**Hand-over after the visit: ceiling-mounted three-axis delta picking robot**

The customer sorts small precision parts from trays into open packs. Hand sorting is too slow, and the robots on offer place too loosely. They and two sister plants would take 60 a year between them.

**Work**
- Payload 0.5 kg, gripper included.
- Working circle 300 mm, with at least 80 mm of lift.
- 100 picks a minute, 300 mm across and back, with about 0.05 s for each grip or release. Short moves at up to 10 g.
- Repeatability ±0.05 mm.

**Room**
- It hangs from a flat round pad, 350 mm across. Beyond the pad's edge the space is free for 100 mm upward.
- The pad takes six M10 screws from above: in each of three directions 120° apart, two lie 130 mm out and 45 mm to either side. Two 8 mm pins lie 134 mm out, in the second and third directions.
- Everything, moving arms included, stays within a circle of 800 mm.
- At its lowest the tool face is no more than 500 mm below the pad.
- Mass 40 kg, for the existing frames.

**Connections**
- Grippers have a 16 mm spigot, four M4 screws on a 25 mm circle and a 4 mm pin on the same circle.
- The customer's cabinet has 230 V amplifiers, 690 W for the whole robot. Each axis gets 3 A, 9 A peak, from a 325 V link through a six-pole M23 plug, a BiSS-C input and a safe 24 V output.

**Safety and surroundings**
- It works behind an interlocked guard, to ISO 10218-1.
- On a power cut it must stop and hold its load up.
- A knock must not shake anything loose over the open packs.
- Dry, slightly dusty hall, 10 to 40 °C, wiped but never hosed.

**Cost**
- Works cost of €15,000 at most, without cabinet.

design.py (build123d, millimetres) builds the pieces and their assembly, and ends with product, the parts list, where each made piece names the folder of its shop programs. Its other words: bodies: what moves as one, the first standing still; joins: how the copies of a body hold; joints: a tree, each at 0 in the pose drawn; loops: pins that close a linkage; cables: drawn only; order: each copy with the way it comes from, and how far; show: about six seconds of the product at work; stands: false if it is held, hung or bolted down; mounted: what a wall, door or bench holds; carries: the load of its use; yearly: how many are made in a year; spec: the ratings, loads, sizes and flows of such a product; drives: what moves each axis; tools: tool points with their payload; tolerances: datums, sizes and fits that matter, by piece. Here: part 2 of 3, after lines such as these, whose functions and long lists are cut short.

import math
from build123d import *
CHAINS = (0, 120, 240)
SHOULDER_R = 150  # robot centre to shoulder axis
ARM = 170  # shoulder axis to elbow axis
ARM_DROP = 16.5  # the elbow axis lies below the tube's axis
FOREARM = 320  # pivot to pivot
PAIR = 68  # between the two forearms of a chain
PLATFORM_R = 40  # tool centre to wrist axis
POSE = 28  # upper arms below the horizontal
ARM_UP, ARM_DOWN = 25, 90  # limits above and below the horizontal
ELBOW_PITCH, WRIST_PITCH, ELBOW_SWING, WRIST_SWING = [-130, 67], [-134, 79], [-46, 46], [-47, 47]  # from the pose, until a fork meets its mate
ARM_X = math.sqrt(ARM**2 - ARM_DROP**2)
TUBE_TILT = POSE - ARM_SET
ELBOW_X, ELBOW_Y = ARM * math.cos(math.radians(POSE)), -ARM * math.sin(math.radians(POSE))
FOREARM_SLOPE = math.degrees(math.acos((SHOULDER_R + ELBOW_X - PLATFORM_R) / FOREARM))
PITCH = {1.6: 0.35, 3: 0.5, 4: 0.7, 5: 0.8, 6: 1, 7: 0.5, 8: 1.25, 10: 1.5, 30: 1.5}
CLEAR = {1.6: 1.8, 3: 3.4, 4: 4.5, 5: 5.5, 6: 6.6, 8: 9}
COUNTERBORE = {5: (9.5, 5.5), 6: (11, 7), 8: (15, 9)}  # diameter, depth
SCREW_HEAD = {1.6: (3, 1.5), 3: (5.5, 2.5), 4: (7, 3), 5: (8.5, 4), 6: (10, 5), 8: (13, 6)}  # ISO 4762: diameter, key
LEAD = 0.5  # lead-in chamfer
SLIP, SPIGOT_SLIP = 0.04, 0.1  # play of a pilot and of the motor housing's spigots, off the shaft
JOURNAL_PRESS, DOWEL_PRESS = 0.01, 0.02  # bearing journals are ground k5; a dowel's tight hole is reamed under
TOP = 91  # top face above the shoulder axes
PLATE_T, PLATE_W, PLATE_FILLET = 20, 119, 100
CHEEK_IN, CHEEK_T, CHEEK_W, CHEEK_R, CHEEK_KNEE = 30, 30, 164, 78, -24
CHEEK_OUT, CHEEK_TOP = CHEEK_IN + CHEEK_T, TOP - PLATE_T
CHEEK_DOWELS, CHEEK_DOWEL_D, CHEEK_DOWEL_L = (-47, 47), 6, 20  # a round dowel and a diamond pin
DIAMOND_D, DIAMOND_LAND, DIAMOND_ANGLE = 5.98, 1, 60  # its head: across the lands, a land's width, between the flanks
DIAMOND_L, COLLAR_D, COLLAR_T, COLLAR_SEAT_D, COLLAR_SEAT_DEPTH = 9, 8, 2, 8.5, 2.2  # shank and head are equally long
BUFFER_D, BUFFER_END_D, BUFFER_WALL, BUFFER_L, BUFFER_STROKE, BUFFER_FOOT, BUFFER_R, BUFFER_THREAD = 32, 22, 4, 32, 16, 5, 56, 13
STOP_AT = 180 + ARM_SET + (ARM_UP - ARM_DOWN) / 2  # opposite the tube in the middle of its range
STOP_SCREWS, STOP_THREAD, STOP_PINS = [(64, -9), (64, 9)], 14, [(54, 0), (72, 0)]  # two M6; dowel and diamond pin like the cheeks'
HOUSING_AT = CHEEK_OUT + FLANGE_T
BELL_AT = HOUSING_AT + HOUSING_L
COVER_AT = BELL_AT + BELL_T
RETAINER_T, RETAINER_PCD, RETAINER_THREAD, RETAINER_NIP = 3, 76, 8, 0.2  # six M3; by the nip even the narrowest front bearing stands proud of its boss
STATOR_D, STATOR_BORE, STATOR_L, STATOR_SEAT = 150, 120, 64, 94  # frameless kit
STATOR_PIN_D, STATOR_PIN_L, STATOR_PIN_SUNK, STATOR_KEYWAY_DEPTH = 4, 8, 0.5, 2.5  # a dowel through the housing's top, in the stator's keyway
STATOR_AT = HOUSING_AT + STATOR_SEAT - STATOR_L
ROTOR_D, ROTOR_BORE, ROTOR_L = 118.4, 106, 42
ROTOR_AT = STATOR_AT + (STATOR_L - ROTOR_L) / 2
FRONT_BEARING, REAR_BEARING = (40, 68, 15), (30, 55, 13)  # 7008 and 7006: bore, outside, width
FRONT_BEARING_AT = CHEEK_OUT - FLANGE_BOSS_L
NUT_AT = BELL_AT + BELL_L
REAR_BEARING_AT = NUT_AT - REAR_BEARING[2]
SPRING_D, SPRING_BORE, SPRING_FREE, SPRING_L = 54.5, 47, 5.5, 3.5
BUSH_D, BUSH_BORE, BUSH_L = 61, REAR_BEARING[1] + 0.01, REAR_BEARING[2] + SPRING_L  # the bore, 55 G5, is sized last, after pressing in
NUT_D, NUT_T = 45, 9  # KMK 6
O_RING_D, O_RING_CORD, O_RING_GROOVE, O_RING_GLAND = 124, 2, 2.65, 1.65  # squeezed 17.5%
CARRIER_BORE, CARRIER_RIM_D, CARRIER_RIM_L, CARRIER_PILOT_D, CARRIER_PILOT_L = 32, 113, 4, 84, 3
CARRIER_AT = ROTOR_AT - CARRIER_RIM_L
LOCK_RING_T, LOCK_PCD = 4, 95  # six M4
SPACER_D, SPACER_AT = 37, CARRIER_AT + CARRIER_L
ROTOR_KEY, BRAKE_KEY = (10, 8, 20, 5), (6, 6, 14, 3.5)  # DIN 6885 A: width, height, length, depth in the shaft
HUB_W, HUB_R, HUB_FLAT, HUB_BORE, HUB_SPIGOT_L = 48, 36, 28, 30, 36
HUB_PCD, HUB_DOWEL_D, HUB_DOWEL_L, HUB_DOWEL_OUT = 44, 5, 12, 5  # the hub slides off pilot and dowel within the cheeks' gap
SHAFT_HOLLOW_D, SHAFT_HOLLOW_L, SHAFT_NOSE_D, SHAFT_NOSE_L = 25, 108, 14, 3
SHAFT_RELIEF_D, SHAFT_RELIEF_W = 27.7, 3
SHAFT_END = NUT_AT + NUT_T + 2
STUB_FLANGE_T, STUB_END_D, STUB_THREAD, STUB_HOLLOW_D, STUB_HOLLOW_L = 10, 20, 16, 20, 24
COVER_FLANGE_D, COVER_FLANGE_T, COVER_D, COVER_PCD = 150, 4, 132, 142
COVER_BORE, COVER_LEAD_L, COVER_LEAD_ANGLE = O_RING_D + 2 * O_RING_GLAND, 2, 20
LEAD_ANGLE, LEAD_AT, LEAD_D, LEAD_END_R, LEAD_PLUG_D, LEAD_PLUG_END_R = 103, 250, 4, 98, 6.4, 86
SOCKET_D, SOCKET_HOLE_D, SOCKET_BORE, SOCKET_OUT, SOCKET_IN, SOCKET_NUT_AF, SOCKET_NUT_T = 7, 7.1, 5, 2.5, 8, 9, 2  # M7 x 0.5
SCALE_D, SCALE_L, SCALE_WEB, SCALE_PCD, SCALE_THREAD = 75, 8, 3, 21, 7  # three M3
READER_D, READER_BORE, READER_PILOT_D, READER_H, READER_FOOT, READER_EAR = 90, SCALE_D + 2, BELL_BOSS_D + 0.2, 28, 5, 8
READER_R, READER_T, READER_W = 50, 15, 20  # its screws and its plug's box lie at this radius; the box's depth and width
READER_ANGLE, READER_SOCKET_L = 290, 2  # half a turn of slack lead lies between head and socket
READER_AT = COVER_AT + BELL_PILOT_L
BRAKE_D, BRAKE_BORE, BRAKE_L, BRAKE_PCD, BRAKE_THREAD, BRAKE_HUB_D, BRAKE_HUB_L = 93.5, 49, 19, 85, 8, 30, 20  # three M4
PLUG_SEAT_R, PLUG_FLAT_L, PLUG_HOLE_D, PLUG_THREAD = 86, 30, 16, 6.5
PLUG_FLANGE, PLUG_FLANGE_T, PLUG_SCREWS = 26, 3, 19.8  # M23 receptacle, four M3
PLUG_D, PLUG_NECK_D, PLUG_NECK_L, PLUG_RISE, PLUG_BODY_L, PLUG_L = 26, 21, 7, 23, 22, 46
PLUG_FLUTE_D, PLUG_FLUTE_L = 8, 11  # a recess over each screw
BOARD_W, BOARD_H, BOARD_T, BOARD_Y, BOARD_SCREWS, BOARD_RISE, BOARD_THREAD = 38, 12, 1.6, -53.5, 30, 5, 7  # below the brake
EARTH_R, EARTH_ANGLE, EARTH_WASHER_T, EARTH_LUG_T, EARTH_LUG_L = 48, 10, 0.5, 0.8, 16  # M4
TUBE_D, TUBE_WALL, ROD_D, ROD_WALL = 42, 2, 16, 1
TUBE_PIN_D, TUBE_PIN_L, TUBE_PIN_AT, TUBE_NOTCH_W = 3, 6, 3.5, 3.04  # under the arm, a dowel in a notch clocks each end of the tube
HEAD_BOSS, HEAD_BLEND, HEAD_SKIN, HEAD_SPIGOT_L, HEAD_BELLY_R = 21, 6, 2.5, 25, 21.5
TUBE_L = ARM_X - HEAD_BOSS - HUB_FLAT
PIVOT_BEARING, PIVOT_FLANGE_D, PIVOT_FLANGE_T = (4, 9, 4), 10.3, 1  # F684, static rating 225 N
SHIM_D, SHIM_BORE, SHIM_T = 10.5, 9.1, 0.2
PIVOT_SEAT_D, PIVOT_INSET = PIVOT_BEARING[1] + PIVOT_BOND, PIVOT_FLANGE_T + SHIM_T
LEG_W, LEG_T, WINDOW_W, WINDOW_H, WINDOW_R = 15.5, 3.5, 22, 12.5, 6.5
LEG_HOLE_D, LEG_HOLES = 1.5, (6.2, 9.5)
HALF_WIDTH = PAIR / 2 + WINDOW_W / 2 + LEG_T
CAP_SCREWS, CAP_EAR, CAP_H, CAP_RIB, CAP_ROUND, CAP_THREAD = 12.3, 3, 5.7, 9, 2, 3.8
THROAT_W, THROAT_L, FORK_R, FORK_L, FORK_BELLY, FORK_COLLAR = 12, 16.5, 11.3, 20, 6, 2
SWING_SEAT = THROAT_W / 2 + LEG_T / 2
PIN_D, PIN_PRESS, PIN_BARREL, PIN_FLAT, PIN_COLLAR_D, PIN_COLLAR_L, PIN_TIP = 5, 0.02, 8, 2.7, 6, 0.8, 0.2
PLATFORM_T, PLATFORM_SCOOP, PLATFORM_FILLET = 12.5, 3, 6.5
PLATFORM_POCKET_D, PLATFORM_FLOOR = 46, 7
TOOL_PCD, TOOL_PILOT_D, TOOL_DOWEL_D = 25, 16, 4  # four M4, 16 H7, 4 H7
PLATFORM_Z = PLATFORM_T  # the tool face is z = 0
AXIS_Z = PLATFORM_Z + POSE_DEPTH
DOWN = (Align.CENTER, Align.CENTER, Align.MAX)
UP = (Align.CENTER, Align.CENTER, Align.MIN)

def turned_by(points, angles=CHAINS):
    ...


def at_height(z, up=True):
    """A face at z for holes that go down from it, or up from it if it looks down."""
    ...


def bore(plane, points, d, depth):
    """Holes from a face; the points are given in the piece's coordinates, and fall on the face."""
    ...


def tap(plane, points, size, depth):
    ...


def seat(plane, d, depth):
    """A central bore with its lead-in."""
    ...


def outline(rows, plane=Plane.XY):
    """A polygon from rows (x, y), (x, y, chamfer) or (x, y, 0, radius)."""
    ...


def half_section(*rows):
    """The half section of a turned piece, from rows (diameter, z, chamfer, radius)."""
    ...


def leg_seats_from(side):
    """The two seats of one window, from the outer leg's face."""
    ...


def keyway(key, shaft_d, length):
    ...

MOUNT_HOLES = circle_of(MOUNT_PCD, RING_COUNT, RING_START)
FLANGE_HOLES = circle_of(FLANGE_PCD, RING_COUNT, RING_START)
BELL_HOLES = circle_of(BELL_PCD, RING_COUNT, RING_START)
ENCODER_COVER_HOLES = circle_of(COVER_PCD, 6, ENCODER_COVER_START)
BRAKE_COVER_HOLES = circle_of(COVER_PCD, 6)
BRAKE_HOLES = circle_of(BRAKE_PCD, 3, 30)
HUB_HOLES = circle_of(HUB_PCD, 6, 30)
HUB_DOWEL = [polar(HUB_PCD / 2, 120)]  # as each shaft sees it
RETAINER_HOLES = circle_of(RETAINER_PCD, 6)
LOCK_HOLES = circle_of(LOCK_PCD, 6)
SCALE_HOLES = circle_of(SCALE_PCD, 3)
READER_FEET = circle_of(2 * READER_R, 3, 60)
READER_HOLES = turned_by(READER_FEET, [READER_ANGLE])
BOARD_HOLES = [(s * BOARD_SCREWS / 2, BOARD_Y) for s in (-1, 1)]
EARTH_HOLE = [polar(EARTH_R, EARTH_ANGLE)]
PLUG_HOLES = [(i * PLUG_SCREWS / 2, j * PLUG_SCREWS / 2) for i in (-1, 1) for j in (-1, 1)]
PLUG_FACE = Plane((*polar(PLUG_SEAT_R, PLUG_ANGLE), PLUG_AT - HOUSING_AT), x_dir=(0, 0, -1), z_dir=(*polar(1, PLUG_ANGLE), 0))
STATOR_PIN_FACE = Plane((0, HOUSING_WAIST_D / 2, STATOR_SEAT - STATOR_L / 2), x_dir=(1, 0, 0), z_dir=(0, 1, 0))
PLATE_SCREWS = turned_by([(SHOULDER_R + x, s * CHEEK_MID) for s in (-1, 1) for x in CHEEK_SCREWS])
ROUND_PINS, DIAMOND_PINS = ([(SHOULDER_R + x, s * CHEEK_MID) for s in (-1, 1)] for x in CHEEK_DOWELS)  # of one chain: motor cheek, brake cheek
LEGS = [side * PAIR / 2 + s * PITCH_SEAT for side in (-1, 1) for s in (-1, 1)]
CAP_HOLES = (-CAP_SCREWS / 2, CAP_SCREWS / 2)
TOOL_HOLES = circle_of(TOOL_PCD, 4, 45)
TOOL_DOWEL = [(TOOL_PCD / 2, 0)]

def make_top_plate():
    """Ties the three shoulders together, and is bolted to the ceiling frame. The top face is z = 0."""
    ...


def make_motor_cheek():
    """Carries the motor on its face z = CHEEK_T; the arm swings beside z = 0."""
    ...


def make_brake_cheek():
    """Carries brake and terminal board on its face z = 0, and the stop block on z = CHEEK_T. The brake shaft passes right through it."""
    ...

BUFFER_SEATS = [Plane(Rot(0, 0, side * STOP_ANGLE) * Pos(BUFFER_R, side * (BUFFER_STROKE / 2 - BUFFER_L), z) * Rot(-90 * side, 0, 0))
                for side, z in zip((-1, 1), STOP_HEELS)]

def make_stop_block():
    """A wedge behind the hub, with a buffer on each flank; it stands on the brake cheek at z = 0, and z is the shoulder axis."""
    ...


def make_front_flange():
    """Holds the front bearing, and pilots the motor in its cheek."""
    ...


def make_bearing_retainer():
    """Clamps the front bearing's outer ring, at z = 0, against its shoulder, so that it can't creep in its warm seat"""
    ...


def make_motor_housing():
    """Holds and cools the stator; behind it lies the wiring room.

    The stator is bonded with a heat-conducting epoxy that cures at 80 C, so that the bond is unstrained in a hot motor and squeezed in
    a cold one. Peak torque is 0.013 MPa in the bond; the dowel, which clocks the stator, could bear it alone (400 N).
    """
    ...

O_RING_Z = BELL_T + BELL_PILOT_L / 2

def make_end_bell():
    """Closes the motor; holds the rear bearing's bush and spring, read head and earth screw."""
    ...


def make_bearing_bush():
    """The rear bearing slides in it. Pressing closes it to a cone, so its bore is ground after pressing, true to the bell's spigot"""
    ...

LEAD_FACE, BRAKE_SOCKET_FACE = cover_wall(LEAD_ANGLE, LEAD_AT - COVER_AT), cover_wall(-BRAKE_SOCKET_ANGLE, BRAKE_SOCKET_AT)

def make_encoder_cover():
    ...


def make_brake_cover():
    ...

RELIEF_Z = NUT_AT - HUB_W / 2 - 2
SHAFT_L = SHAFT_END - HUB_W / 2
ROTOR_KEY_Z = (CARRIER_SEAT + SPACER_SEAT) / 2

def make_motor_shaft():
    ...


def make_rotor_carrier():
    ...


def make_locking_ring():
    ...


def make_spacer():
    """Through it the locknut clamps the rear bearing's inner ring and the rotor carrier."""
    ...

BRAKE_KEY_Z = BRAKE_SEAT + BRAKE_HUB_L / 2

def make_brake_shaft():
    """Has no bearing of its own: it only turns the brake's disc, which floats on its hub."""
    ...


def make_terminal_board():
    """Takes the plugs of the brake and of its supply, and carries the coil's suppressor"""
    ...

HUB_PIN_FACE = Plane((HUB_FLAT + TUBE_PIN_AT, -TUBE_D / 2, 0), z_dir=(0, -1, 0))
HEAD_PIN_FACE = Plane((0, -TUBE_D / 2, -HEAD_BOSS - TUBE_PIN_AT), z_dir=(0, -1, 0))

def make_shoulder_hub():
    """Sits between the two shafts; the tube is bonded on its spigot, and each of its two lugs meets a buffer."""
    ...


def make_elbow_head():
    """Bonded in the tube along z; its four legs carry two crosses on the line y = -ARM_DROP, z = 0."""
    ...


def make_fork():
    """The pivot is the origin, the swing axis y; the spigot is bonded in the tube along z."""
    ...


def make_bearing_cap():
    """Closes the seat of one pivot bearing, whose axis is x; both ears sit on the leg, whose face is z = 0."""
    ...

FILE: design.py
PITCH_SHOULDER, SWING_SHOULDER = WINDOW_W / 2 - PIVOT_INSET, THROAT_W / 2 - PIVOT_INSET
JOURNAL_D, JOURNAL_L = PIVOT_BEARING[0] + JOURNAL_PRESS / 2, PIVOT_BEARING[2] + PIN_TIP


def pitch_pin_section():
    end = PITCH_SHOULDER + JOURNAL_L
    half = [(PIN_BARREL, PIN_BARREL / 2), (PIN_D, PITCH_SHOULDER - 2), (PIN_D, PITCH_SHOULDER), (JOURNAL_D, PITCH_SHOULDER), (JOURNAL_D, end, 0.3), (0, end)]
    return half_section(*half, *[(d, -z, *edge) for d, z, *edge in reversed(half)])


def make_pitch_pin():
    """The long arm of a cross; the swing pin goes through it along y."""
    with BuildPart() as pin:
        revolve(pitch_pin_section(), Axis.Z)
        flat = Plane.ZX.offset(PIN_FLAT)
        with Locations(flat):
            Box(2 * PITCH_SHOULDER, PIN_BARREL, PIN_BARREL, align=UP, mode=Mode.SUBTRACT)
        bore(flat, [(0, 0)], PIN_D, PIN_BARREL)
    return pin.part


def swing_pin_section():
    end, collar = SWING_SHOULDER + JOURNAL_L, PIN_FLAT + PIN_COLLAR_L
    return half_section(
        (0, -end), (JOURNAL_D, -end, 0.3), (JOURNAL_D, -SWING_SHOULDER), (PIN_D + PIN_PRESS, -SWING_SHOULDER, 0.15),
        (PIN_D + PIN_PRESS, PIN_FLAT), (PIN_COLLAR_D, PIN_FLAT), (PIN_COLLAR_D, collar), (PIN_D, collar + 0.5),
        (PIN_D, SWING_SHOULDER), (JOURNAL_D, SWING_SHOULDER), (JOURNAL_D, end, 0.3), (0, end))


def make_swing_pin():
    """The short arm of a cross, pressed in up to its collar."""
    with BuildPart() as pin:
        revolve(swing_pin_section(), Axis.Z)
    return pin.part


# ---- Platform
def platform_outline():
    edge, floor = PLATFORM_R + LEG_W / 2, PLATFORM_R - WINDOW_H
    near, far = PAIR / 2 - WINDOW_W / 2, PAIR / 2 + WINDOW_W / 2
    side = [(edge, near - LEG_T - 1), (edge, near), (floor, near, 0, WINDOW_R), (floor, far, 0, WINDOW_R), (edge, far), (edge, HALF_WIDTH)]
    third = [*[(x, -y, *rest) for x, y, *rest in reversed(side)], (edge - PLATFORM_SCOOP, 0, 0, 50), *side,
             (HALF_WIDTH / math.tan(math.radians(60)), HALF_WIDTH, 0, PLATFORM_FILLET)]
    return outline([(*turned_by([row[:2]], [a])[0], *row[2:]) for a in CHAINS for row in third])


PLATFORM_CAP_HOLES = turned_by([(PLATFORM_R + x, y) for y in LEGS for x in CAP_HOLES])


def make_platform():
    """Its top face, z = 0, holds the wrist axes; the tool goes underneath."""
    under = at_height(-PLATFORM_T, False)
    with BuildPart() as platform:
        extrude(platform_outline(), amount=PLATFORM_T, dir=(0, 0, -1))
        bore(Plane.XY, [(0, 0)], PLATFORM_POCKET_D, PLATFORM_T - PLATFORM_FLOOR)
        seat(under, TOOL_PILOT_D, PLATFORM_FLOOR)
        bore(under, TOOL_HOLES, 4, PLATFORM_FLOOR)
        bore(under, TOOL_DOWEL, TOOL_DOWEL_D, PLATFORM_FLOOR)
        tap(Plane.XY, PLATFORM_CAP_HOLES, 1.6, CAP_THREAD)
        for a in CHAINS:
            for s in (-1, 1):
                side = Plane(Rot(0, 0, a) * Pos(PLATFORM_R, s * HALF_WIDTH) * Rot(-90 * s, 0, 0))
                leg_seats_from(side)
                bore(side, [side.origin - Vector(0, 0, z) for z in LEG_HOLES], LEG_HOLE_D, 2 * LEG_T)
    return platform.part


# ---- Bought pieces
def make_screw(size, length):
    head, key = SCREW_HEAD[size]
    with BuildPart() as screw:
        revolve(half_section((0, -length), (size, -length, 0.12 * size), (size, 0), (head, 0), (head, size, 0.08 * size), (0, size)), Axis.Z)
        with BuildSketch(Plane.XY.offset(size)):
            RegularPolygon(key / 2, 6, major_radius=False)
        extrude(amount=-0.55 * size, mode=Mode.SUBTRACT)
    return screw.part


def make_sleeve(inside, outside, length, inner_edge=0, outer_edge=0):
    """Tubes, bushes, washers and bearing rings."""
    with BuildPart() as sleeve:
        revolve(half_section((inside, 0, inner_edge), (outside, 0, outer_edge), (outside, length, outer_edge), (inside, length, inner_edge)), Axis.Z)
    return sleeve.part


def make_bearing(d, outside, width):
    split_d, edge = d + 0.32 * (outside - d), min(0.6, width / 20)
    return make_sleeve(d, split_d, width, inner_edge=edge), make_sleeve(split_d + 0.2, outside, width, outer_edge=edge)


def make_pivot_bearing():
    """The flange lies at z = 0, toward the cross."""
    inner, ring = make_bearing(*PIVOT_BEARING)
    with BuildPart() as outer:
        add(ring)
        add(make_sleeve(PIVOT_BEARING[1] - 1, PIVOT_FLANGE_D, PIVOT_FLANGE_T))
    return inner, outer.part


def make_upper_arm_tube():
    with BuildPart() as tube:
        add(make_sleeve(TUBE_D - 2 * TUBE_WALL, TUBE_D, TUBE_L))
        with BuildSketch(Plane.XZ), Locations((0, 0), (0, TUBE_L)):
            SlotCenterToCenter(2 * TUBE_PIN_AT + 1, TUBE_NOTCH_W, rotation=90)
        extrude(amount=TUBE_D, mode=Mode.SUBTRACT)
    return tube.part


def make_buffer():
    """A hollow barrel that bulges as it is flattened; the screw's head lies on its foot, 5 below the end of the stroke."""
    mouth, belly = BUFFER_END_D - 2 * BUFFER_WALL, BUFFER_L / 2
    with BuildPart() as buffer:
        revolve(half_section(
            (CLEAR[6], 0), (BUFFER_END_D, 0), (BUFFER_D + 1, belly, 0, 12), (BUFFER_END_D, BUFFER_L), (mouth, BUFFER_L),
            (BUFFER_D - 2 * BUFFER_WALL, belly, 0, 9), (mouth, BUFFER_FOOT), (CLEAR[6], BUFFER_FOOT)), Axis.Z)
    return buffer.part


def make_dowel(d, length):
    with BuildPart() as dowel:
        Cylinder(d / 2, length, align=UP)
        chamfer(dowel.edges().filter_by(GeomType.CIRCLE), d / 10)
    return dowel.part


def make_diamond_pin():
    """The collar stands on z = 0, with the shank below it; the head is relieved to two lands, which face along y."""
    top, tip = COLLAR_T + DIAMOND_L, CHEEK_DOWEL_D / 10
    land = math.sqrt(DIAMOND_D**2 - DIAMOND_LAND**2) / 2
    slope = math.tan(math.radians(DIAMOND_ANGLE / 2))
    waist = DIAMOND_LAND / 2 + land * slope
    with BuildPart() as pin:
        revolve(half_section(
            (0, -DIAMOND_L), (CHEEK_DOWEL_D, -DIAMOND_L, tip), (CHEEK_DOWEL_D, 0), (COLLAR_D, 0), (COLLAR_D, COLLAR_T),
            (DIAMOND_D, COLLAR_T), (DIAMOND_D, top, tip), (0, top)), Axis.Z)
        with BuildSketch(at_height(COLLAR_T)):
            Circle(COLLAR_D)
            Polygon((waist, 0), (0, waist / slope), (-waist, 0), (0, -waist / slope), align=None, mode=Mode.SUBTRACT)
        extrude(amount=DIAMOND_L, mode=Mode.SUBTRACT)
    return pin.part


def make_key(key):
    width, height, length, _ = key
    with BuildPart() as part:
        with BuildSketch(Plane.YZ):
            SlotOverall(length, width, rotation=90)
        extrude(amount=height)
    return part.part


def make_locknut():
    with BuildPart() as nut:
        revolve(half_section((REAR_BEARING[0], 0), (SPACER_D, 0), (NUT_D, 2), (NUT_D, NUT_T), (REAR_BEARING[0], NUT_T)), Axis.Z)
        with PolarLocations(NUT_D / 2, 4):
            Box(4, 5, NUT_T, align=UP, mode=Mode.SUBTRACT)
    return nut.part


def make_stator():
    """Laminations with potted end windings, and a keyway along the outside."""
    turn = (STATOR_L - ROTOR_L) / 2
    with BuildPart() as stator:
        revolve(half_section(
            (STATOR_BORE + 4, 0, 2), (STATOR_D, 0, LEAD), (STATOR_D, STATOR_L, LEAD), (STATOR_BORE + 4, STATOR_L, 2),
            (STATOR_BORE + 4, STATOR_L - turn), (STATOR_BORE, STATOR_L - turn), (STATOR_BORE, turn), (STATOR_BORE + 4, turn)), Axis.Z)
        with Locations((0, STATOR_D / 2)):
            Box(STATOR_PIN_D + SLIP, 2 * STATOR_KEYWAY_DEPTH, STATOR_L, align=UP, mode=Mode.SUBTRACT)
    return stator.part


def make_rotor():
    """A steel ring with 28 magnets."""
    with BuildPart() as rotor:
        revolve(half_section((ROTOR_BORE, 0, LEAD), (ROTOR_D, 0), (ROTOR_D, ROTOR_L), (ROTOR_BORE, ROTOR_L, LEAD)), Axis.Z)
        with PolarLocations(ROTOR_D / 2, 28):
            Box(5, 1.5, ROTOR_L, align=UP, mode=Mode.SUBTRACT)
    return rotor.part


def make_encoder_ring():
    with BuildPart() as ring:
        revolve(half_section(
            (SHAFT_NOSE_D, 0, LEAD), (SCALE_D - 6, 0), (SCALE_D - 6, -SCALE_L), (SCALE_D, -SCALE_L),
            (SCALE_D, SCALE_WEB), (SHAFT_NOSE_D, SCALE_WEB)), Axis.Z)
        bore(at_height(SCALE_WEB), SCALE_HOLES, CLEAR[3], SCALE_WEB)
    return ring.part


def make_encoder_head():
    """Its inductive coils lie all round the ring. The lead's keyed plug goes into the socket on the side of its box."""
    socket = Plane((READER_R, -READER_W / 2 - READER_SOCKET_L, LEAD_AT - READER_AT), x_dir=(0, 0, 1), z_dir=(0, -1, 0))
    with BuildPart() as head:
        with BuildSketch(), Locations(*[Pos(x, y) * Rot(0, 0, math.degrees(math.atan2(y, x))) for x, y in READER_FEET]):
            Circle(READER_EAR / 2)
            Rectangle(READER_EAR, READER_EAR, align=(Align.MAX, Align.CENTER))
        extrude(amount=READER_FOOT)
        revolve(half_section(
            (READER_PILOT_D, 0, LEAD), (READER_D, 0), (READER_D, READER_H, LEAD), (READER_BORE, READER_H, LEAD),
            (READER_BORE, READER_FOOT), (READER_PILOT_D, READER_FOOT)), Axis.Z)
        with Locations((READER_R, 0)):
            Box(READER_T, READER_W, READER_H, align=UP)
        bore(at_height(READER_FOOT), READER_FEET, CLEAR[3], READER_FOOT)
        with Locations(socket.offset(-READER_SOCKET_L / 2)):
            Box(10, 5, READER_SOCKET_L)
            Box(8, 3.4, READER_SOCKET_L, mode=Mode.SUBTRACT)
    return head.part


def make_brake_body():
    """Flange, armature, springs and coil; the disc runs in the slot behind the flange."""
    with BuildPart() as body:
        revolve(half_section(
            (BRAKE_BORE, 0), (BRAKE_D, 0), (BRAKE_D, BRAKE_L, 0.5), (BRAKE_BORE, BRAKE_L),
            (BRAKE_BORE, 9.2), (62, 9.2), (62, 2.8), (BRAKE_BORE, 2.8)), Axis.Z)
        bore(at_height(BRAKE_L), [(x, -y) for x, y in BRAKE_HOLES], CLEAR[4], BRAKE_L)
    return body.part


def make_brake_disc():
    with BuildPart() as disc:
        revolve(half_section(
            (STUB_END_D, 0, LEAD), (BRAKE_HUB_D, 0), (BRAKE_HUB_D, 3), (60, 3), (60, 9), (BRAKE_HUB_D, 9),
            (BRAKE_HUB_D, BRAKE_HUB_L), (STUB_END_D, BRAKE_HUB_L)), Axis.Z)
        keyway(BRAKE_KEY, STUB_END_D, BRAKE_HUB_L)
    return disc.part


def make_receptacle_flange():
    with BuildPart() as flange:
        with BuildSketch():
            RectangleRounded(PLUG_FLANGE, PLUG_FLANGE, 3)
        extrude(amount=PLUG_FLANGE_T)
        Cylinder(PLUG_NECK_D / 2, PLUG_NECK_L, align=UP)
        bore(at_height(PLUG_NECK_L), [(0, 0)], PLUG_HOLE_D, PLUG_NECK_L)
        bore(at_height(PLUG_FLANGE_T), PLUG_HOLES, 3.2, PLUG_FLANGE_T)
    return flange.part


def make_receptacle_elbow():
    """Swivels on its flange; the mouth, along x, takes an M23 x 1 power plug with six poles."""
    axis = Plane.YZ.shift_origin((0, 0, PLUG_RISE))
    half, top = PLUG_D / 2, PLUG_RISE + PLUG_D / 2
    with BuildPart() as elbow:
        extrude(outline([(-half, PLUG_NECK_L), (half, PLUG_NECK_L), (half, top, 0, 12), (-half, top, 0, 12)], Plane.YZ), amount=PLUG_D, both=True)
        extrude(outline([(-half - 2, -half - 1, 9), (half, -half - 1, 0, 12), (half, half + 1, 0, 12), (-half - 2, half + 1, 9)]),
                amount=top, dir=(0, 0, 1), mode=Mode.INTERSECT)
        bore(at_height(PLUG_NECK_L, False), PLUG_HOLES, PLUG_FLUTE_D, PLUG_FLUTE_L)
        revolve(axis.location * half_section(
            (0, 0), (PLUG_D - 0.4, 0), (PLUG_D - 0.4, PLUG_BODY_L, LEAD), (21, PLUG_BODY_L), (21, PLUG_BODY_L + 2),
            (24, PLUG_BODY_L + 2), (24, PLUG_BODY_L + 5), (23, PLUG_BODY_L + 5), (23, PLUG_L - 7), (21, PLUG_L - 7), (21, PLUG_L - 5),
            (23, PLUG_L - 5), (23, PLUG_L, 1), (19, PLUG_L), (19, PLUG_L - 4), (0, PLUG_L - 4)), Axis(axis.origin, axis.z_dir))
        with Locations(axis.offset(PLUG_L - 4)), PolarLocations(6, 6):
            Cylinder(0.8, 3, align=UP)
        bore(at_height(PLUG_NECK_L, False), [(0, 0)], PLUG_HOLE_D, PLUG_RISE - PLUG_NECK_L)
    return elbow.part


def make_socket():
    """Goes through a cover's wall from inside; z = 0 is the outer face."""
    flange = SOCKET_D + 1.5
    inside = math.sqrt((COVER_BORE / 2)**2 - (flange / 2)**2) - COVER_D / 2
    with BuildPart() as socket:
        revolve(half_section(
            (0, -SOCKET_IN), (SOCKET_D - 1, -SOCKET_IN), (SOCKET_D - 1, inside - 1), (flange, inside - 1), (flange, inside), (SOCKET_D, inside),
            (SOCKET_D, SOCKET_OUT, 0.2), (SOCKET_BORE, SOCKET_OUT), (SOCKET_BORE, -SOCKET_IN / 2), (0, -SOCKET_IN / 2)), Axis.Z)
    return socket.part


def make_socket_nut():
    with BuildPart() as nut:
        with BuildSketch():
            RegularPolygon(SOCKET_NUT_AF / 2, 6, major_radius=False)
            Circle(SOCKET_D / 2, mode=Mode.SUBTRACT)
        extrude(amount=SOCKET_NUT_T)
    return nut.part


def make_encoder_plug():
    """Latches in its socket; the collet in its tail grips the lead."""
    end, nose = LEAD_PLUG_END_R - COVER_D / 2, SOCKET_BORE - SLIP
    with BuildPart() as plug:
        revolve(half_section(
            (0, -SOCKET_IN / 2), (nose, -SOCKET_IN / 2, 0.3), (nose, SOCKET_OUT), (LEAD_PLUG_D, SOCKET_OUT), (LEAD_PLUG_D, end - 4),
            (LEAD_D + 1, end), (LEAD_D, end), (LEAD_D, end - 8), (0, end - 8)), Axis.Z)
    return plug.part


def make_earth_lug():
    with BuildPart() as lug:
        Cylinder(4, EARTH_LUG_T, align=UP)
        Box(EARTH_LUG_L, 3, EARTH_LUG_T, align=(Align.MIN, Align.CENTER, Align.MIN))
        with Locations(Plane.YZ.offset(EARTH_LUG_L)), Locations((0, 2.2)):
            Cylinder(2, 8, align=DOWN)
        bore(at_height(EARTH_LUG_T), [(0, 0)], 4.3, EARTH_LUG_T)
    return lug.part


def make_o_ring():
    with BuildPart() as ring:
        Torus((O_RING_D + O_RING_CORD) / 2, O_RING_CORD / 2)
    return ring.part


# ---- Places. A drive's x points outward, its y up, its z along the shoulder axis into the motor.
FLIP = Rot(180, 0, 0)
STAR = [Rot(0, 0, a) for a in CHAINS]  # the top plate's three points
DRIVES = [Rot(0, 0, a) * Pos(SHOULDER_R, 0, AXIS_Z) * Rot(90, 0, 0) for a in CHAINS]
ARMS = [drive * Rot(0, 0, -TUBE_TILT) for drive in DRIVES]
BRAKES = [drive * FLIP for drive in DRIVES]
STUBS = [arm * FLIP for arm in ARMS]
HEADS = [arm * Pos(ARM_X, 0, 0) * Rot(0, 90, 0) for arm in ARMS]
PLUGS = [drive * Pos(0, 0, HOUSING_AT) * PLUG_FACE.location for drive in DRIVES]
STATOR_PINS = [drive * Pos(0, 0, HOUSING_AT) * STATOR_PIN_FACE.location for drive in DRIVES]
BOARDS = [drive * Pos(0, BOARD_Y, -CHEEK_OUT - BOARD_RISE) * FLIP for drive in DRIVES]
RODS = [drive * Pos(ELBOW_X, ELBOW_Y, side * PAIR / 2) * Rot(0, 0, 180 + FOREARM_SLOPE) * Rot(0, 90, 0) for drive in DRIVES for side in (1, -1)]
ENDS = [rod * end for rod in RODS for end in (Pos(), Pos(0, 0, FOREARM) * Rot(0, 180, 0))]  # elbow, wrist
FORK_SEATS = [end * Pos(0, s * SWING_SEAT, 0) * FLIP * Rot(0, 0, 90) for end in ENDS for s in (-1, 1)]
LEG_SEATS = [place for a, head in zip(CHAINS, HEADS) for legs in (LEGS[:2], LEGS[2:]) for place in (
    *[head * Pos(v, -ARM_DROP, 0) * Rot(90, 0, 0) for v in legs],
    *[Rot(0, 0, a) * Pos(PLATFORM_R, v, PLATFORM_Z) * Rot(0, 0, 90) for v in legs])]
SEATS = FORK_SEATS + LEG_SEATS
OUTWARD = [(place.position - ENDS[i % len(FORK_SEATS) // 2].position).normalized() for i, place in enumerate(SEATS)]  # from each cross
WINDOW_FACES = [Plane(place.position - out * LEG_T / 2, z_dir=out).location for place, out in zip(SEATS, OUTWARD)]
STOPS = [drive * Pos(0, 0, -CHEEK_IN) * Rot(0, 0, STOP_AT) for drive in DRIVES]
BUFFERS = [stop * face.location for stop in STOPS for face in BUFFER_SEATS]
TUBE_PINS = [place for arm, head in zip(ARMS, HEADS) for place in (arm * HUB_PIN_FACE.location, head * HEAD_PIN_FACE.location)]
ENCODER_SOCKETS = [drive * Pos(0, 0, COVER_AT) * LEAD_FACE.location for drive in DRIVES]
BRAKE_SOCKETS = [brake * Pos(0, 0, CHEEK_OUT) * BRAKE_SOCKET_FACE.location for brake in BRAKES]
PLATE_Z = AXIS_Z + TOP


def each(places, piece, z=0, points=((0, 0),), turn=Pos()):
    """A copy at each of the points, z along each of the places."""
    return [place * Pos(x, y, z) * turn * piece for place in places for x, y in points]


if __name__ == "__main__":
    front_inner, front_outer = make_bearing(*FRONT_BEARING)
    rear_inner, rear_outer = make_bearing(*REAR_BEARING)
    pivot_inner, pivot_outer = make_pivot_bearing()
    hub_dowel, cheek_dowel = make_dowel(HUB_DOWEL_D, HUB_DOWEL_L), make_dowel(CHEEK_DOWEL_D, CHEEK_DOWEL_L)
    diamond_pin, panel_socket, panel_nut = make_diamond_pin(), make_socket(), make_socket_nut()
    assembly = Compound(children=[
        Pos(0, 0, PLATE_Z) * make_top_plate(),  # Top plate-1
        *each([Pos()], make_screw(8, 25), PLATE_Z - COUNTERBORE[8][1], PLATE_SCREWS),  # Cheek screw
        *each(STAR, cheek_dowel, PLATE_Z - PLATE_T - CHEEK_DOWEL_L / 2, ROUND_PINS),  # Cheek dowel
        *each(STAR, diamond_pin, PLATE_Z - PLATE_T - COLLAR_SEAT_DEPTH, DIAMOND_PINS),  # Cheek diamond pin
        *each(DRIVES, make_motor_cheek(), CHEEK_IN),  # Motor cheek
        *each(DRIVES, make_brake_cheek(), -CHEEK_OUT),  # Brake cheek
        *each(STOPS, cheek_dowel, -CHEEK_DOWEL_L / 2, STOP_PINS[:1]),  # Stop pin
        *each(STOPS, diamond_pin, -COLLAR_SEAT_DEPTH, STOP_PINS[1:]),  # Stop diamond pin
        *each(STOPS, make_stop_block()),  # Stop block
        *each(STOPS, make_screw(6, 35), COUNTERBORE[6][1] - CHEEK_T, STOP_SCREWS, FLIP),  # Stop screw
        *each(BUFFERS, make_buffer()),  # Buffer
        *each(BUFFERS, make_screw(6, 16), BUFFER_FOOT),  # Buffer screw
        *each(DRIVES, make_screw(6, 35), CHEEK_IN + COUNTERBORE[6][1], MOUNT_HOLES, FLIP),  # Motor screw
        *each(DRIVES, make_front_flange(), CHEEK_OUT),  # Front flange
        *each(DRIVES, make_screw(5, 16), CHEEK_OUT + COUNTERBORE[5][1], FLANGE_HOLES, FLIP),  # Flange screw
        *each(DRIVES, make_motor_housing(), HOUSING_AT),  # Motor housing
        *each(DRIVES, make_stator(), STATOR_AT),  # Stator
        *each(STATOR_PINS, make_dowel(STATOR_PIN_D, STATOR_PIN_L), -STATOR_PIN_SUNK - STATOR_PIN_L),  # Stator pin
        *each(DRIVES, make_end_bell(), BELL_AT),  # End bell
        *each(DRIVES, make_screw(5, 16), COVER_AT, BELL_HOLES),  # Bell screw
        *each(DRIVES, front_outer, FRONT_BEARING_AT),  # Front bearing outer
        *each(ARMS, front_inner, FRONT_BEARING_AT),  # Front bearing inner

        *each(DRIVES, make_bearing_retainer(), FRONT_BEARING_AT, turn=FLIP),  # Bearing retainer
        *each(DRIVES, make_screw(3, 10), FRONT_BEARING_AT - RETAINER_T, RETAINER_HOLES, FLIP),  # Retainer screw
        *each(DRIVES, make_bearing_bush(), NUT_AT - BUSH_L),  # Bearing bush
        *each(DRIVES, make_sleeve(SPRING_BORE, SPRING_D, SPRING_L), NUT_AT - BUSH_L),  # Preload spring
        *each(DRIVES, rear_outer, REAR_BEARING_AT),  # Rear bearing outer
        *each(ARMS, rear_inner, REAR_BEARING_AT),  # Rear bearing inner
        *each(ARMS, make_motor_shaft(), HUB_W / 2),  # Motor shaft
        *each(ARMS, make_key(ROTOR_KEY), HUB_W / 2 + ROTOR_KEY_Z, [(CARRIER_BORE / 2 - ROTOR_KEY[3], 0)]),  # Rotor key
        *each(ARMS, make_rotor_carrier(), CARRIER_AT),  # Rotor carrier
        *each(ARMS, make_rotor(), ROTOR_AT),  # Rotor
        *each(ARMS, make_locking_ring(), ROTOR_AT + ROTOR_L),  # Locking ring
        *each(ARMS, make_screw(4, 12), ROTOR_AT + ROTOR_L + LOCK_RING_T, LOCK_HOLES),  # Locking screw
        *each(ARMS, make_spacer(), SPACER_AT),  # Spacer
        *each(ARMS, make_locknut(), NUT_AT),  # Locknut
        *each(ARMS, make_encoder_ring(), SHAFT_END),  # Encoder ring
        *each(ARMS, make_screw(3, 8), SHAFT_END + SCALE_WEB, SCALE_HOLES),  # Encoder ring screw
        *each(DRIVES, make_encoder_head(), READER_AT, turn=Rot(0, 0, READER_ANGLE)),  # Encoder head
        *each(DRIVES, make_screw(3, 10), READER_AT + READER_FOOT, READER_HOLES),  # Encoder head screw
        *each(DRIVES, make_o_ring(), BELL_AT + O_RING_Z),  # Cover seal
        *each(DRIVES, make_encoder_cover(), COVER_AT),  # Encoder cover
        *each(DRIVES, make_screw(5, 10), COVER_AT + COVER_FLANGE_T, ENCODER_COVER_HOLES),  # Encoder cover screw
        *each(ENCODER_SOCKETS, panel_socket),  # Encoder socket
        *each(ENCODER_SOCKETS, panel_nut),  # Encoder socket nut
        *each(ENCODER_SOCKETS, make_encoder_plug()),  # Encoder plug
        *each(BOARDS, make_terminal_board()),  # Terminal board
        *each(DRIVES, make_sleeve(3.2, 6, BOARD_RISE), -CHEEK_OUT - BOARD_RISE, BOARD_HOLES),  # Board spacer
        *each(DRIVES, make_screw(3, 12), -CHEEK_OUT - BOARD_RISE - BOARD_T, BOARD_HOLES, FLIP),  # Board screw
        *each(DRIVES, make_sleeve(4.3, 8, EARTH_WASHER_T), COVER_AT, EARTH_HOLE, FLIP),  # Earth washer
        *each(DRIVES, make_earth_lug(), COVER_AT - EARTH_WASHER_T, EARTH_HOLE, Rot(0, 0, 90) * FLIP),  # Earth lug
        *each(DRIVES, make_screw(4, 6), COVER_AT - EARTH_WASHER_T - EARTH_LUG_T, EARTH_HOLE, FLIP),  # Earth screw
        *each(PLUGS, make_receptacle_flange()),  # Receptacle flange
        *each(PLUGS, make_screw(3, 8), PLUG_FLANGE_T, PLUG_HOLES),  # Receptacle screw
        *each(PLUGS, make_receptacle_elbow()),  # Receptacle elbow
        *each(ARMS, make_shoulder_hub()),  # Shoulder hub
        *each(ARMS, hub_dowel, HUB_W / 2 - HUB_DOWEL_OUT, HUB_DOWEL),  # Motor dowel
        *each(STUBS, hub_dowel, HUB_W / 2 - HUB_DOWEL_OUT, HUB_DOWEL),  # Brake dowel
        *each(STUBS, make_brake_shaft(), HUB_W / 2),  # Brake shaft
        *each(STUBS, make_screw(5, 65), HUB_W / 2 + STUB_FLANGE_T, HUB_HOLES),  # Hub screw
        *each(STUBS, make_key(BRAKE_KEY), HUB_W / 2 + BRAKE_KEY_Z, [(STUB_END_D / 2 - BRAKE_KEY[3], 0)]),  # Brake key
        *each(BRAKES, make_brake_body(), CHEEK_OUT),  # Brake body
        *each(STUBS, make_brake_disc(), CHEEK_OUT),  # Brake disc
        *each(DRIVES, make_screw(4, 25), -BRAKE_L - CHEEK_OUT, BRAKE_HOLES, FLIP),  # Brake screw
        *each(STUBS, make_sleeve(8.4, 24, 2), CHEEK_OUT + BRAKE_HUB_L),  # Brake washer
        *each(STUBS, make_screw(8, 16), CHEEK_OUT + BRAKE_HUB_L + 2),  # Brake hub screw
        *each(BRAKES, make_brake_cover(), CHEEK_OUT),  # Brake cover
        *each(BRAKES, make_screw(5, 12), CHEEK_OUT + COVER_FLANGE_T, BRAKE_COVER_HOLES),  # Brake cover screw
        *each(BRAKE_SOCKETS, panel_socket),  # Brake socket
        *each(BRAKE_SOCKETS, panel_nut),  # Brake socket nut
        *each(HEADS, make_upper_arm_tube(), -HEAD_BOSS - TUBE_L),  # Upper arm tube
        *each(TUBE_PINS, make_dowel(TUBE_PIN_D, TUBE_PIN_L), -TUBE_PIN_L),  # Tube pin
        *each(HEADS, make_elbow_head()),  # Elbow head
        *each(RODS, make_sleeve(ROD_D - 2 * ROD_WALL, ROD_D, FOREARM - 2 * FORK_L), FORK_L),  # Forearm tube
        *each(ENDS, make_fork()),  # Fork
        *each(ENDS, make_pitch_pin(), turn=Rot(0, 90, 0)),  # Pitch pin
        *each(ENDS, make_swing_pin(), turn=Rot(-90, 0, 0)),  # Swing pin
        *each(WINDOW_FACES, pivot_inner, -PIVOT_INSET),  # Pivot bearing inner
        *each(WINDOW_FACES, pivot_outer, -PIVOT_INSET),  # Pivot bearing outer
        *each(WINDOW_FACES, make_sleeve(SHIM_BORE, SHIM_D, SHIM_T), -SHIM_T),  # Pivot shim
        *each(SEATS, make_bearing_cap()),  # Bearing cap
        *each(SEATS, make_screw(1.6, 6), CAP_EAR, [(0, y) for y in CAP_HOLES]),  # Cap screw
        Pos(0, 0, PLATFORM_Z) * make_platform(),  # Platform-1
    ])


# ---- The product
def made(name, material, finish, **more):
    return {name: {"folder": name.lower().replace(" ", "_"), "material": material, "finish": finish, **more}}


def bought(names, what, **more):
    return {name: {"bought": what, **more} for name in names.split(", ")}


def copies(names, index, count=1):
    """The names of the index-th lot of count copies of each piece."""
    return [f"{name}-{index * count + i + 1}" for name in names.split(", ") for i in range(count)]


def spot(place, x=0, y=0, z=0):
    return [round(v, 4) for v in (place * Pos(x, y, z)).position]


def way(place, x=0, y=0, z=0):
    return [round(v, 6) for v in ((place * Pos(x, y, z)).position - place.position).normalized()]


def put(names, direction=None, travel=40):
    return {"put": names, **({"from": direction, "travel": travel} if direction else {})}


SOFT, HARD, STEEL = "aluminium 6061-T6", "aluminium 7075-T6", "alloy steel 42CrMo4"
BLACK, DARK, BRIGHT = "#0b0b0c anodised aluminium", "#2c2c2b anodised aluminium", "aluminium"
CARBON = dict(material="carbon fibre", finish="#30302c plastic")  # a twill weave under clear resin
BLUE = dict(material="zinc", finish="#7773d0 paint")
NUT_THREAD = {"d": REAR_BEARING[0], "pitch": PITCH[30]}
SOCKET_THREAD = {"d": SOCKET_D, "pitch": PITCH[SOCKET_D], "from": [0, 0, 0]}
SOCKET = dict(material="brass", grams=2, threads=[{"male": True, **SOCKET_THREAD, "to": [0, 0, SOCKET_OUT]}])
SOCKET_NUT = dict(material="brass", grams=0.5, threads=[{"male": False, **SOCKET_THREAD, "to": [0, 0, SOCKET_NUT_T]}])
ENCODER_CONNECTOR = "miniature push-pull connector, keyed, 6 poles, 50 V 1.5 A: panel socket with nut, and plug with cable collet"
ENCODER = "absolute ring encoder 75 mm, scanned all round, 23 bit, BiSS-C, 5 V"
MOTOR = "frameless torque motor 150 x 64, 230 V 210 W, 10 N m, with keyway and PTC"
BRAKE = "spring-applied brake 93.5 x 19, 24 V 19 W, 12 N m, closing in 20 ms"
F684 = "flanged ball bearing F684ZZ, 4 x 9 x 4, flange 10.3 x 1"
BRAKE_CONNECTOR = "miniature push-pull panel socket with nut, keyed, 2 poles, 50 V 5 A"

pieces = {
    **made("Top plate", SOFT, BLACK), **made("Motor cheek", SOFT, BLACK), **made("Brake cheek", SOFT, BLACK),
    **made("Front flange", SOFT, BLACK), **made("Motor housing", SOFT, BLACK), **made("End bell", SOFT, BLACK),
    **made("Encoder cover", SOFT, "#555452 anodised aluminium"), **made("Brake cover", SOFT, BLACK),
    **made("Motor shaft", STEEL, "blackened steel"), **made("Brake shaft", HARD, DARK), **made("Spacer", STEEL, "blackened steel"),
    **made("Bearing bush", STEEL, "blackened steel"), **made("Stop block", SOFT, BLACK),
    **made("Rotor carrier", SOFT, BRIGHT), **made("Locking ring", SOFT, BRIGHT), **made("Bearing retainer", SOFT, BRIGHT),
    **made("Terminal board", "FR4", "green"), **made("Shoulder hub", HARD, DARK),
    **made("Elbow head", HARD, BRIGHT), **made("Fork", HARD, BRIGHT), **made("Platform", HARD, BRIGHT),
    **made("Pitch pin", STEEL, "blackened steel"), **made("Swing pin", STEEL, "blackened steel"), **made("Bearing cap", "brass C360", "brass"),
    **bought("Upper arm tube", "carbon fibre tube 42 x 38, twill, cut to length and notched at both ends", grams=47, **CARBON),
    **bought("Forearm tube", "carbon fibre tube 16 x 14, twill, cut to length", grams=20, **CARBON),
    **bought("Stator", MOTOR, material="steel", finish="copper", grams=1900),
    **bought("Rotor", MOTOR, material="steel", finish="nickel", grams=620),
    **bought("Brake body", BRAKE, material="steel", finish="zinc steel", grams=660),
    **bought("Brake disc", BRAKE, material="steel", finish="dark grey paint", grams=90),
    **bought("Encoder ring", ENCODER, material="stainless steel", finish="stainless steel", grams=130),
    **bought("Encoder head", ENCODER, material="aluminium", finish="dark grey paint", grams=100),
    **bought("Receptacle flange", "M23 angled power receptacle, 6 poles, 630 V 30 A", grams=15, **BLUE),
    **bought("Receptacle elbow", "M23 angled power receptacle, 6 poles, 630 V 30 A", grams=75, **BLUE),
    **bought("Front bearing inner, Front bearing outer", "angular contact ball bearing 7008 2RZ, 40 x 68 x 15", material="steel", finish="steel", grams=95),
    **bought("Rear bearing inner, Rear bearing outer", "angular contact ball bearing 7006 2RZ, 30 x 55 x 13", material="steel", finish="steel", grams=58),
    **bought("Preload spring", f"nested wave spring {SPRING_D} x {SPRING_BORE}, free height {SPRING_FREE}, 300 N at {SPRING_L}", material="spring steel", finish="steel", grams=8),
    **bought("Pivot bearing inner", F684, material="steel", finish="steel", grams=0.3),
    **bought("Pivot bearing outer", F684, material="steel", finish="steel", grams=0.8),
    **bought("Pivot shim", "precision shim ring 9.1 x 10.5, 0.15 to 0.25 thick", material="stainless steel", finish="stainless steel", grams=0.03),
    **bought("Locknut", "locknut KMK 6, M30 x 1.5, with locking insert", material="steel", finish="steel", grams=50,
             threads=[{"male": False, **NUT_THREAD, "from": [0, 0, 0], "to": [0, 0, NUT_T]}]),
    **bought("Rotor key", "parallel key DIN 6885 A 10 x 8 x 20", material="steel", finish="steel", grams=11),
    **bought("Brake key", "parallel key DIN 6885 A 6 x 6 x 14", material="steel", finish="steel", grams=4),
    **bought("Brake washer", "washer DIN 9021 M8", material="steel", finish="zinc steel", grams=6),
    **bought("Buffer", "elastomer profile damper, soft and linear, 32 x 32, stroke 16, 23 J", material="TPU", finish="black rubber", grams=13),
    **bought("Earth lug", "ring terminal M4, 1.5 mm2", material="copper", finish="tin", grams=1), **bought("Earth screw", "ISO4762 M4x6"),
    **bought("Earth washer", "toothed lock washer DIN 6798 A M4", material="steel", finish="zinc steel", grams=0.1),
    **bought("Board spacer", "spacer 6 x 3.2 x 5", material="PA6", finish="white plastic", grams=0.1),
    **bought("Encoder socket", ENCODER_CONNECTOR, finish="nickel", **SOCKET), **bought("Encoder socket nut", ENCODER_CONNECTOR, finish="nickel", **SOCKET_NUT),
    **bought("Encoder plug", ENCODER_CONNECTOR, material="brass", finish="nickel", grams=4),
    **bought("Brake socket", BRAKE_CONNECTOR, finish="black paint", **SOCKET), **bought("Brake socket nut", BRAKE_CONNECTOR, finish="black paint", **SOCKET_NUT),
    **bought("Cover seal", f"ORING {O_RING_D}x{O_RING_CORD}", material="rubber NBR"),
    # The screws go in with a medium thread locker, except the earth screw, which its toothed washer locks
    **bought("Cheek dowel, Stop pin", "ISO2338 6x20"), **bought("Motor dowel, Brake dowel", "ISO2338 5x12"), **bought("Tube pin", "ISO2338 3x6"),
    **bought("Stator pin", "ISO2338 4x8", finish="blackened steel"),
    **bought("Cheek diamond pin, Stop diamond pin", f"diamond locating pin with collar, hardened and ground, shank {CHEEK_DOWEL_D} m6 x {DIAMOND_L}, head {DIAMOND_D} x {DIAMOND_L}",
             material="steel", finish="steel", grams=3.9),
    **bought("Cheek screw", "ISO4762 M8x25"), **bought("Brake hub screw", "ISO4762 M8x16"),
    **bought("Motor screw, Stop screw", "ISO4762 M6x35", finish="blackened steel"), **bought("Buffer screw", "ISO4762 M6x16"),
    **bought("Flange screw", "ISO4762 M5x16", finish="blackened steel"), **bought("Bell screw", "ISO4762 M5x16", finish="stainless steel"),
    **bought("Encoder cover screw", "ISO4762 M5x10", finish="stainless steel"), **bought("Brake cover screw", "ISO4762 M5x12", finish="stainless steel"),
    **bought("Hub screw", "ISO4762 M5x65"), **bought("Locking screw", "ISO4762 M4x12"), **bought("Brake screw", "ISO4762 M4x25"),
    **bought("Encoder ring screw, Receptacle screw", "ISO4762 M3x8"), **bought("Encoder head screw, Retainer screw", "ISO4762 M3x10"),
    **bought("Board screw", "ISO4762 M3x12"), **bought("Cap screw", "ISO4762 M1.6x6", finish="brass"),
}
pieces["Motor shaft"]["threads"] = [{"male": True, **NUT_THREAD, "from": [0, 0, RELIEF_Z + SHAFT_RELIEF_W], "to": [0, 0, SHAFT_L]}]

bodies, joints, loops, joins, order = {"frame": ["Top plate-1"]}, [], [], [], [put(["Top plate-1"])]


def one(name, index):
    return copies(name, index)[0]


def shoulder(k):
    """Motor, upper arm and brake of chain k, built in a fixture that holds both cheeks by their top edges, and then screwed under the top plate.

    On the hanging robot, brake, brake shaft, arm, stop block and motor come off in that order, and the cheeks stay.
    """
    drive, arm = DRIVES[k], ARMS[k]
    rear, front, up, outward, under = way(drive, z=1), way(drive, z=-1), [0, 0, 1], way(arm, x=1), way(arm, y=-1)
    bodies[f"upper arm {k + 1}"] = [
        *copies("Shoulder hub, Upper arm tube, Elbow head, Motor shaft, Rotor key, Rotor carrier, Rotor, Locking ring, Spacer, Locknut", k),
        *copies("Front bearing inner, Rear bearing inner, Encoder ring, Motor dowel, Brake dowel", k),
        *copies("Brake shaft, Brake key, Brake disc, Brake washer, Brake hub screw", k),
        *copies("Locking screw, Hub screw", k, 6), *copies("Encoder ring screw", k, 3), *copies("Tube pin", k, 2)]
    # The upper limit is reached only far off centre; nearer the middle the controller stops earlier, short of the cheeks
    joints.append({"name": f"shoulder {k + 1}", "type": "hinge", "on": "frame", "moves": f"upper arm {k + 1}",
                   "at": spot(drive), "axis": front, "range": [-ARM_UP - POSE, ARM_DOWN - POSE]})
    joins.extend([one(a, k), one(b, k), how] for a, b, how in (
        ("Stator", "Motor housing", "glue"), ("Stator pin", "Motor housing", "press"), ("Rotor", "Rotor carrier", "glue"),
        ("Upper arm tube", "Shoulder hub", "glue"), ("Upper arm tube", "Elbow head", "glue"),
        ("Front bearing outer", "Front flange", "press"), ("Front bearing inner", "Motor shaft", "press"),
        ("Bearing bush", "End bell", "press"), ("Rear bearing inner", "Motor shaft", "press"),
        ("Motor dowel", "Motor shaft", "press"), ("Brake dowel", "Brake shaft", "press")))
    joins.extend([pin, one(holder, k), "press"] for pin, holder in zip(
        copies("Cheek dowel, Cheek diamond pin, Tube pin", k, 2), 2 * ["Motor cheek", "Brake cheek"] + ["Shoulder hub", "Elbow head"]))
    joins.extend([pin, one("Brake cheek", k), "press"] for pin in copies("Stop pin, Stop diamond pin", k))

    def step(names, direction=None, travel=40, count=1):
        return put(copies(names, k, count), direction, travel)

    def aside(name, steps, direction, travel):
        return [{"group": f"{name} {k + 1}", "steps": steps}, put([f"@{name} {k + 1}"], direction, travel)]

    def cover(name, place):
        return [step(f"{name} cover"), step(f"{name} socket", way(place, z=-1), 15), step(f"{name} socket nut", way(place, z=1), 15)]

    plug, (hub_pin, head_pin), off_pilot = way(PLUGS[k], z=1), copies("Tube pin", k, 2), HUB_DOWEL_OUT + 0.5
    buffers = [put([one(name, i)], way(BUFFERS[i], z=1), 30) for i in (2 * k, 2 * k + 1) for name in ("Buffer", "Buffer screw")]
    steps = [
        step("Front flange"), step("Front bearing outer, Front bearing inner", front), step("Bearing retainer", front), step("Retainer screw", front, count=6),
        step("Motor shaft", front, 240), step("Motor dowel", front), step("Rotor key", outward),
        *aside("rotor", [step("Rotor carrier"), step("Rotor", rear, 60), step("Locking ring", rear), step("Locking screw", rear, count=6)], rear, 160),
        step("Spacer", rear, 110),
        # The housing is wired and shut with its bell first. It is lowered against the magnets' pull on two guide studs in its own threads,
        # while a mandrel on the shaft's thread, as thick as the spacer, runs in the bell's guide bore.
        *aside("housing", [
            step("Motor housing"), step("Stator", front, 110), step("Stator pin", up, 20),
            step("Receptacle flange", plug), step("Receptacle screw", plug, count=4), step("Receptacle elbow", plug),
            *aside("bell", [step("End bell"), step("Bearing bush", rear), step("Earth washer", front), step("Earth lug", front), step("Earth screw", front)], rear, 60),
            step("Bell screw", rear, count=8)], rear, 200),
        step("Flange screw", front, count=8), step("Preload spring", rear), step("Rear bearing outer, Rear bearing inner", rear), step("Locknut", rear),
        step("Encoder ring, Encoder head", rear), step("Encoder ring screw", rear, count=3), step("Encoder head screw", rear, count=3),
        step("Cover seal", rear), *aside("encoder cover", cover("Encoder", ENCODER_SOCKETS[k]), rear, 50),
        step("Encoder cover screw", rear, count=6), step("Motor cheek", front, 60), step("Motor screw", front, 50, 8),
        *aside("cheek", [step("Brake cheek"), step("Stop pin, Stop diamond pin", rear), *aside("stop", [step("Stop block"), *buffers], rear, 20),
                         step("Stop screw", front, count=2)], front, 90),
        # The arm cures in a jig that holds the hub by its bore and the head by its four seats, parallel and ARM apart.
        {"group": f"arm {k + 1}", "steps": [step("Shoulder hub"), put([hub_pin], under, 10), step("Upper arm tube", outward, 50),
                                            *aside("head", [step("Elbow head"), put([head_pin], under, 10)], outward, 40)]},
        {"put": [f"@arm {k + 1}"], "path": [[off_pilot * v for v in front], [150 * v for v in outward]]},
        *aside("stub", [step("Brake shaft"), step("Brake dowel", rear), step("Brake key", outward)], front, 50),
        step("Hub screw", front, 100, 6), step("Brake body, Brake disc", front),
        step("Brake screw", front, count=3), step("Brake washer", front), step("Brake hub screw", front),
        step("Board spacer", front, count=2), step("Terminal board", front), step("Board screw", front, count=2),
        *aside("brake cover", cover("Brake", BRAKE_SOCKETS[k]), front, 40), step("Brake cover screw", front, count=6),
        step("Cheek dowel, Cheek diamond pin", up, count=2)]
    order.extend([*aside("shoulder", steps, [0, 0, -1], 60), step("Cheek screw", up, count=6), step("Encoder plug", way(ENCODER_SOCKETS[k], z=1), 20)])


def cap_steps(seats):
    """Caps and screws on seats that all open the same way."""
    out = way(SEATS[seats[0]], z=1)
    return [put([one("Bearing cap", i) for i in seats], out), put([name for i in seats for name in copies("Cap screw", i, 2)], out)]


def seat_pieces(seats):
    return [name for i in seats for name in (*copies("Pivot bearing outer, Pivot shim, Bearing cap", i), *copies("Cap screw", i, 2))]


def fork_seats(e):
    return [2 * e, 2 * e + 1]


def leg_seats(e):
    return [len(FORK_SEATS) + i for i in fork_seats(e)]


def forearm(j):
    """Forearm j with a cross in each fork, bonded in a jig that holds the two pitch pins parallel and FOREARM apart; then capped into its elbow head."""
    arm, rod, elbow, wrist = f"upper arm {j // 2 + 1}", f"forearm {j + 1}", 2 * j, 2 * j + 1
    bodies[rod] = [one("Forearm tube", j), *copies("Fork", j, 2), *seat_pieces(fork_seats(elbow) + fork_seats(wrist))]
    bodies[arm] += seat_pieces(leg_seats(elbow))
    bodies["platform"] += seat_pieces(leg_seats(wrist))
    steps = [put([one("Forearm tube", j)])]
    for e, cross, legs in ((elbow, f"elbow cross {j + 1}", one("Elbow head", j // 2)), (wrist, f"wrist cross {j + 1}", "Platform-1")):
        end, seats = ENDS[e], fork_seats(e) + leg_seats(e)
        bodies[cross] = [*copies("Pitch pin, Swing pin", e), *[one("Pivot bearing inner", i) for i in seats]]
        joins.extend([[one("Fork", e), one("Forearm tube", j), "glue"], [one("Swing pin", e), one("Pitch pin", e), "press"]])
        joins.extend([one("Pivot bearing inner", i), one(pin, e), "press"] for i, pin in zip(seats, 2 * ["Swing pin"] + 2 * ["Pitch pin"]))
        joins.extend([one("Pivot bearing outer", i), holder, "glue"] for i, holder in zip(seats, 2 * [one("Fork", e)] + 2 * [legs]))
        bearings = [put(copies(names, i), list(OUTWARD[i]), 10) for i in seats for names in ("Pivot bearing outer, Pivot bearing inner", "Pivot shim")]
        fitted = [put([one("Fork", e)]),
                  {"group": cross, "steps": [put([one("Pitch pin", e)]), put([one("Swing pin", e)], way(end, y=1), 20), *bearings]},
                  put([f"@{cross}"], way(end, z=-1), 20), *cap_steps(fork_seats(e))]
        steps += [{"group": f"rod end {e + 1}", "steps": fitted}, put([f"@rod end {e + 1}"], way(end, z=-1))]
    order.extend([{"group": rod, "steps": steps}, put([f"@{rod}"], way(HEADS[j // 2], y=-1), 30), *cap_steps(leg_seats(elbow))])
    pitch, swing, top, foot = way(ENDS[elbow], x=1), way(ENDS[elbow], y=1), spot(ENDS[elbow]), spot(ENDS[wrist])
    joints.extend({"name": f"{name} {j + 1}", "type": "hinge", "on": on, "moves": moves, "at": at, "axis": axis, "range": free}
                  for name, on, moves, at, axis, free in (("elbow pitch", arm, f"elbow cross {j + 1}", top, pitch, ELBOW_PITCH),
                                                          ("elbow swing", f"elbow cross {j + 1}", rod, top, swing, ELBOW_SWING),
                                                          ("wrist swing", rod, f"wrist cross {j + 1}", foot, swing, WRIST_SWING)))
    if j == 0:
        joints.append({"name": "wrist pitch 1", "type": "hinge", "on": "wrist cross 1", "moves": "platform", "at": foot, "axis": pitch, "range": WRIST_PITCH})
    else:  # the same hinge as wrist pitch 1, named once for each of its two bearings
        loops.extend({"between": [f"wrist cross {j + 1}", "platform"], "at": spot(SEATS[i]), "axis": pitch} for i in leg_seats(wrist))


for chain in range(len(CHAINS)):
    shoulder(chain)
bodies["platform"] = ["Platform-1"]
for index in range(len(RODS)):
    forearm(index)
order += [put(["Platform-1"], [0, 0, -1]), *cap_steps([i for e in range(1, len(ENDS), 2) for i in leg_seats(e)])]


def tool_at(x, y, below):
    """The three shoulders' angles that bring the platform to x, y, so far below the shoulder axes."""
    angles = {}
    for k, a in enumerate(CHAINS):
        u, v = turned_by([(x, y)], [-a])[0]
        u += PLATFORM_R - SHOULDER_R
        reach = math.hypot(u, below)
        bend = math.acos((ARM**2 + reach**2 + v**2 - FOREARM**2) / (2 * ARM * reach))
        angles[f"shoulder {k + 1}"] = round(math.degrees(math.atan2(below, u) - bend) - POSE, 1)
    return angles


def cable(d, finish, drive, *points):
    """Points (x, y, z, direction) in a drive's frame."""
    return {"d": d, "finish": finish, "through": [["frame", spot(drive, *p[:3]), way(drive, *p[3])] for p in points]}
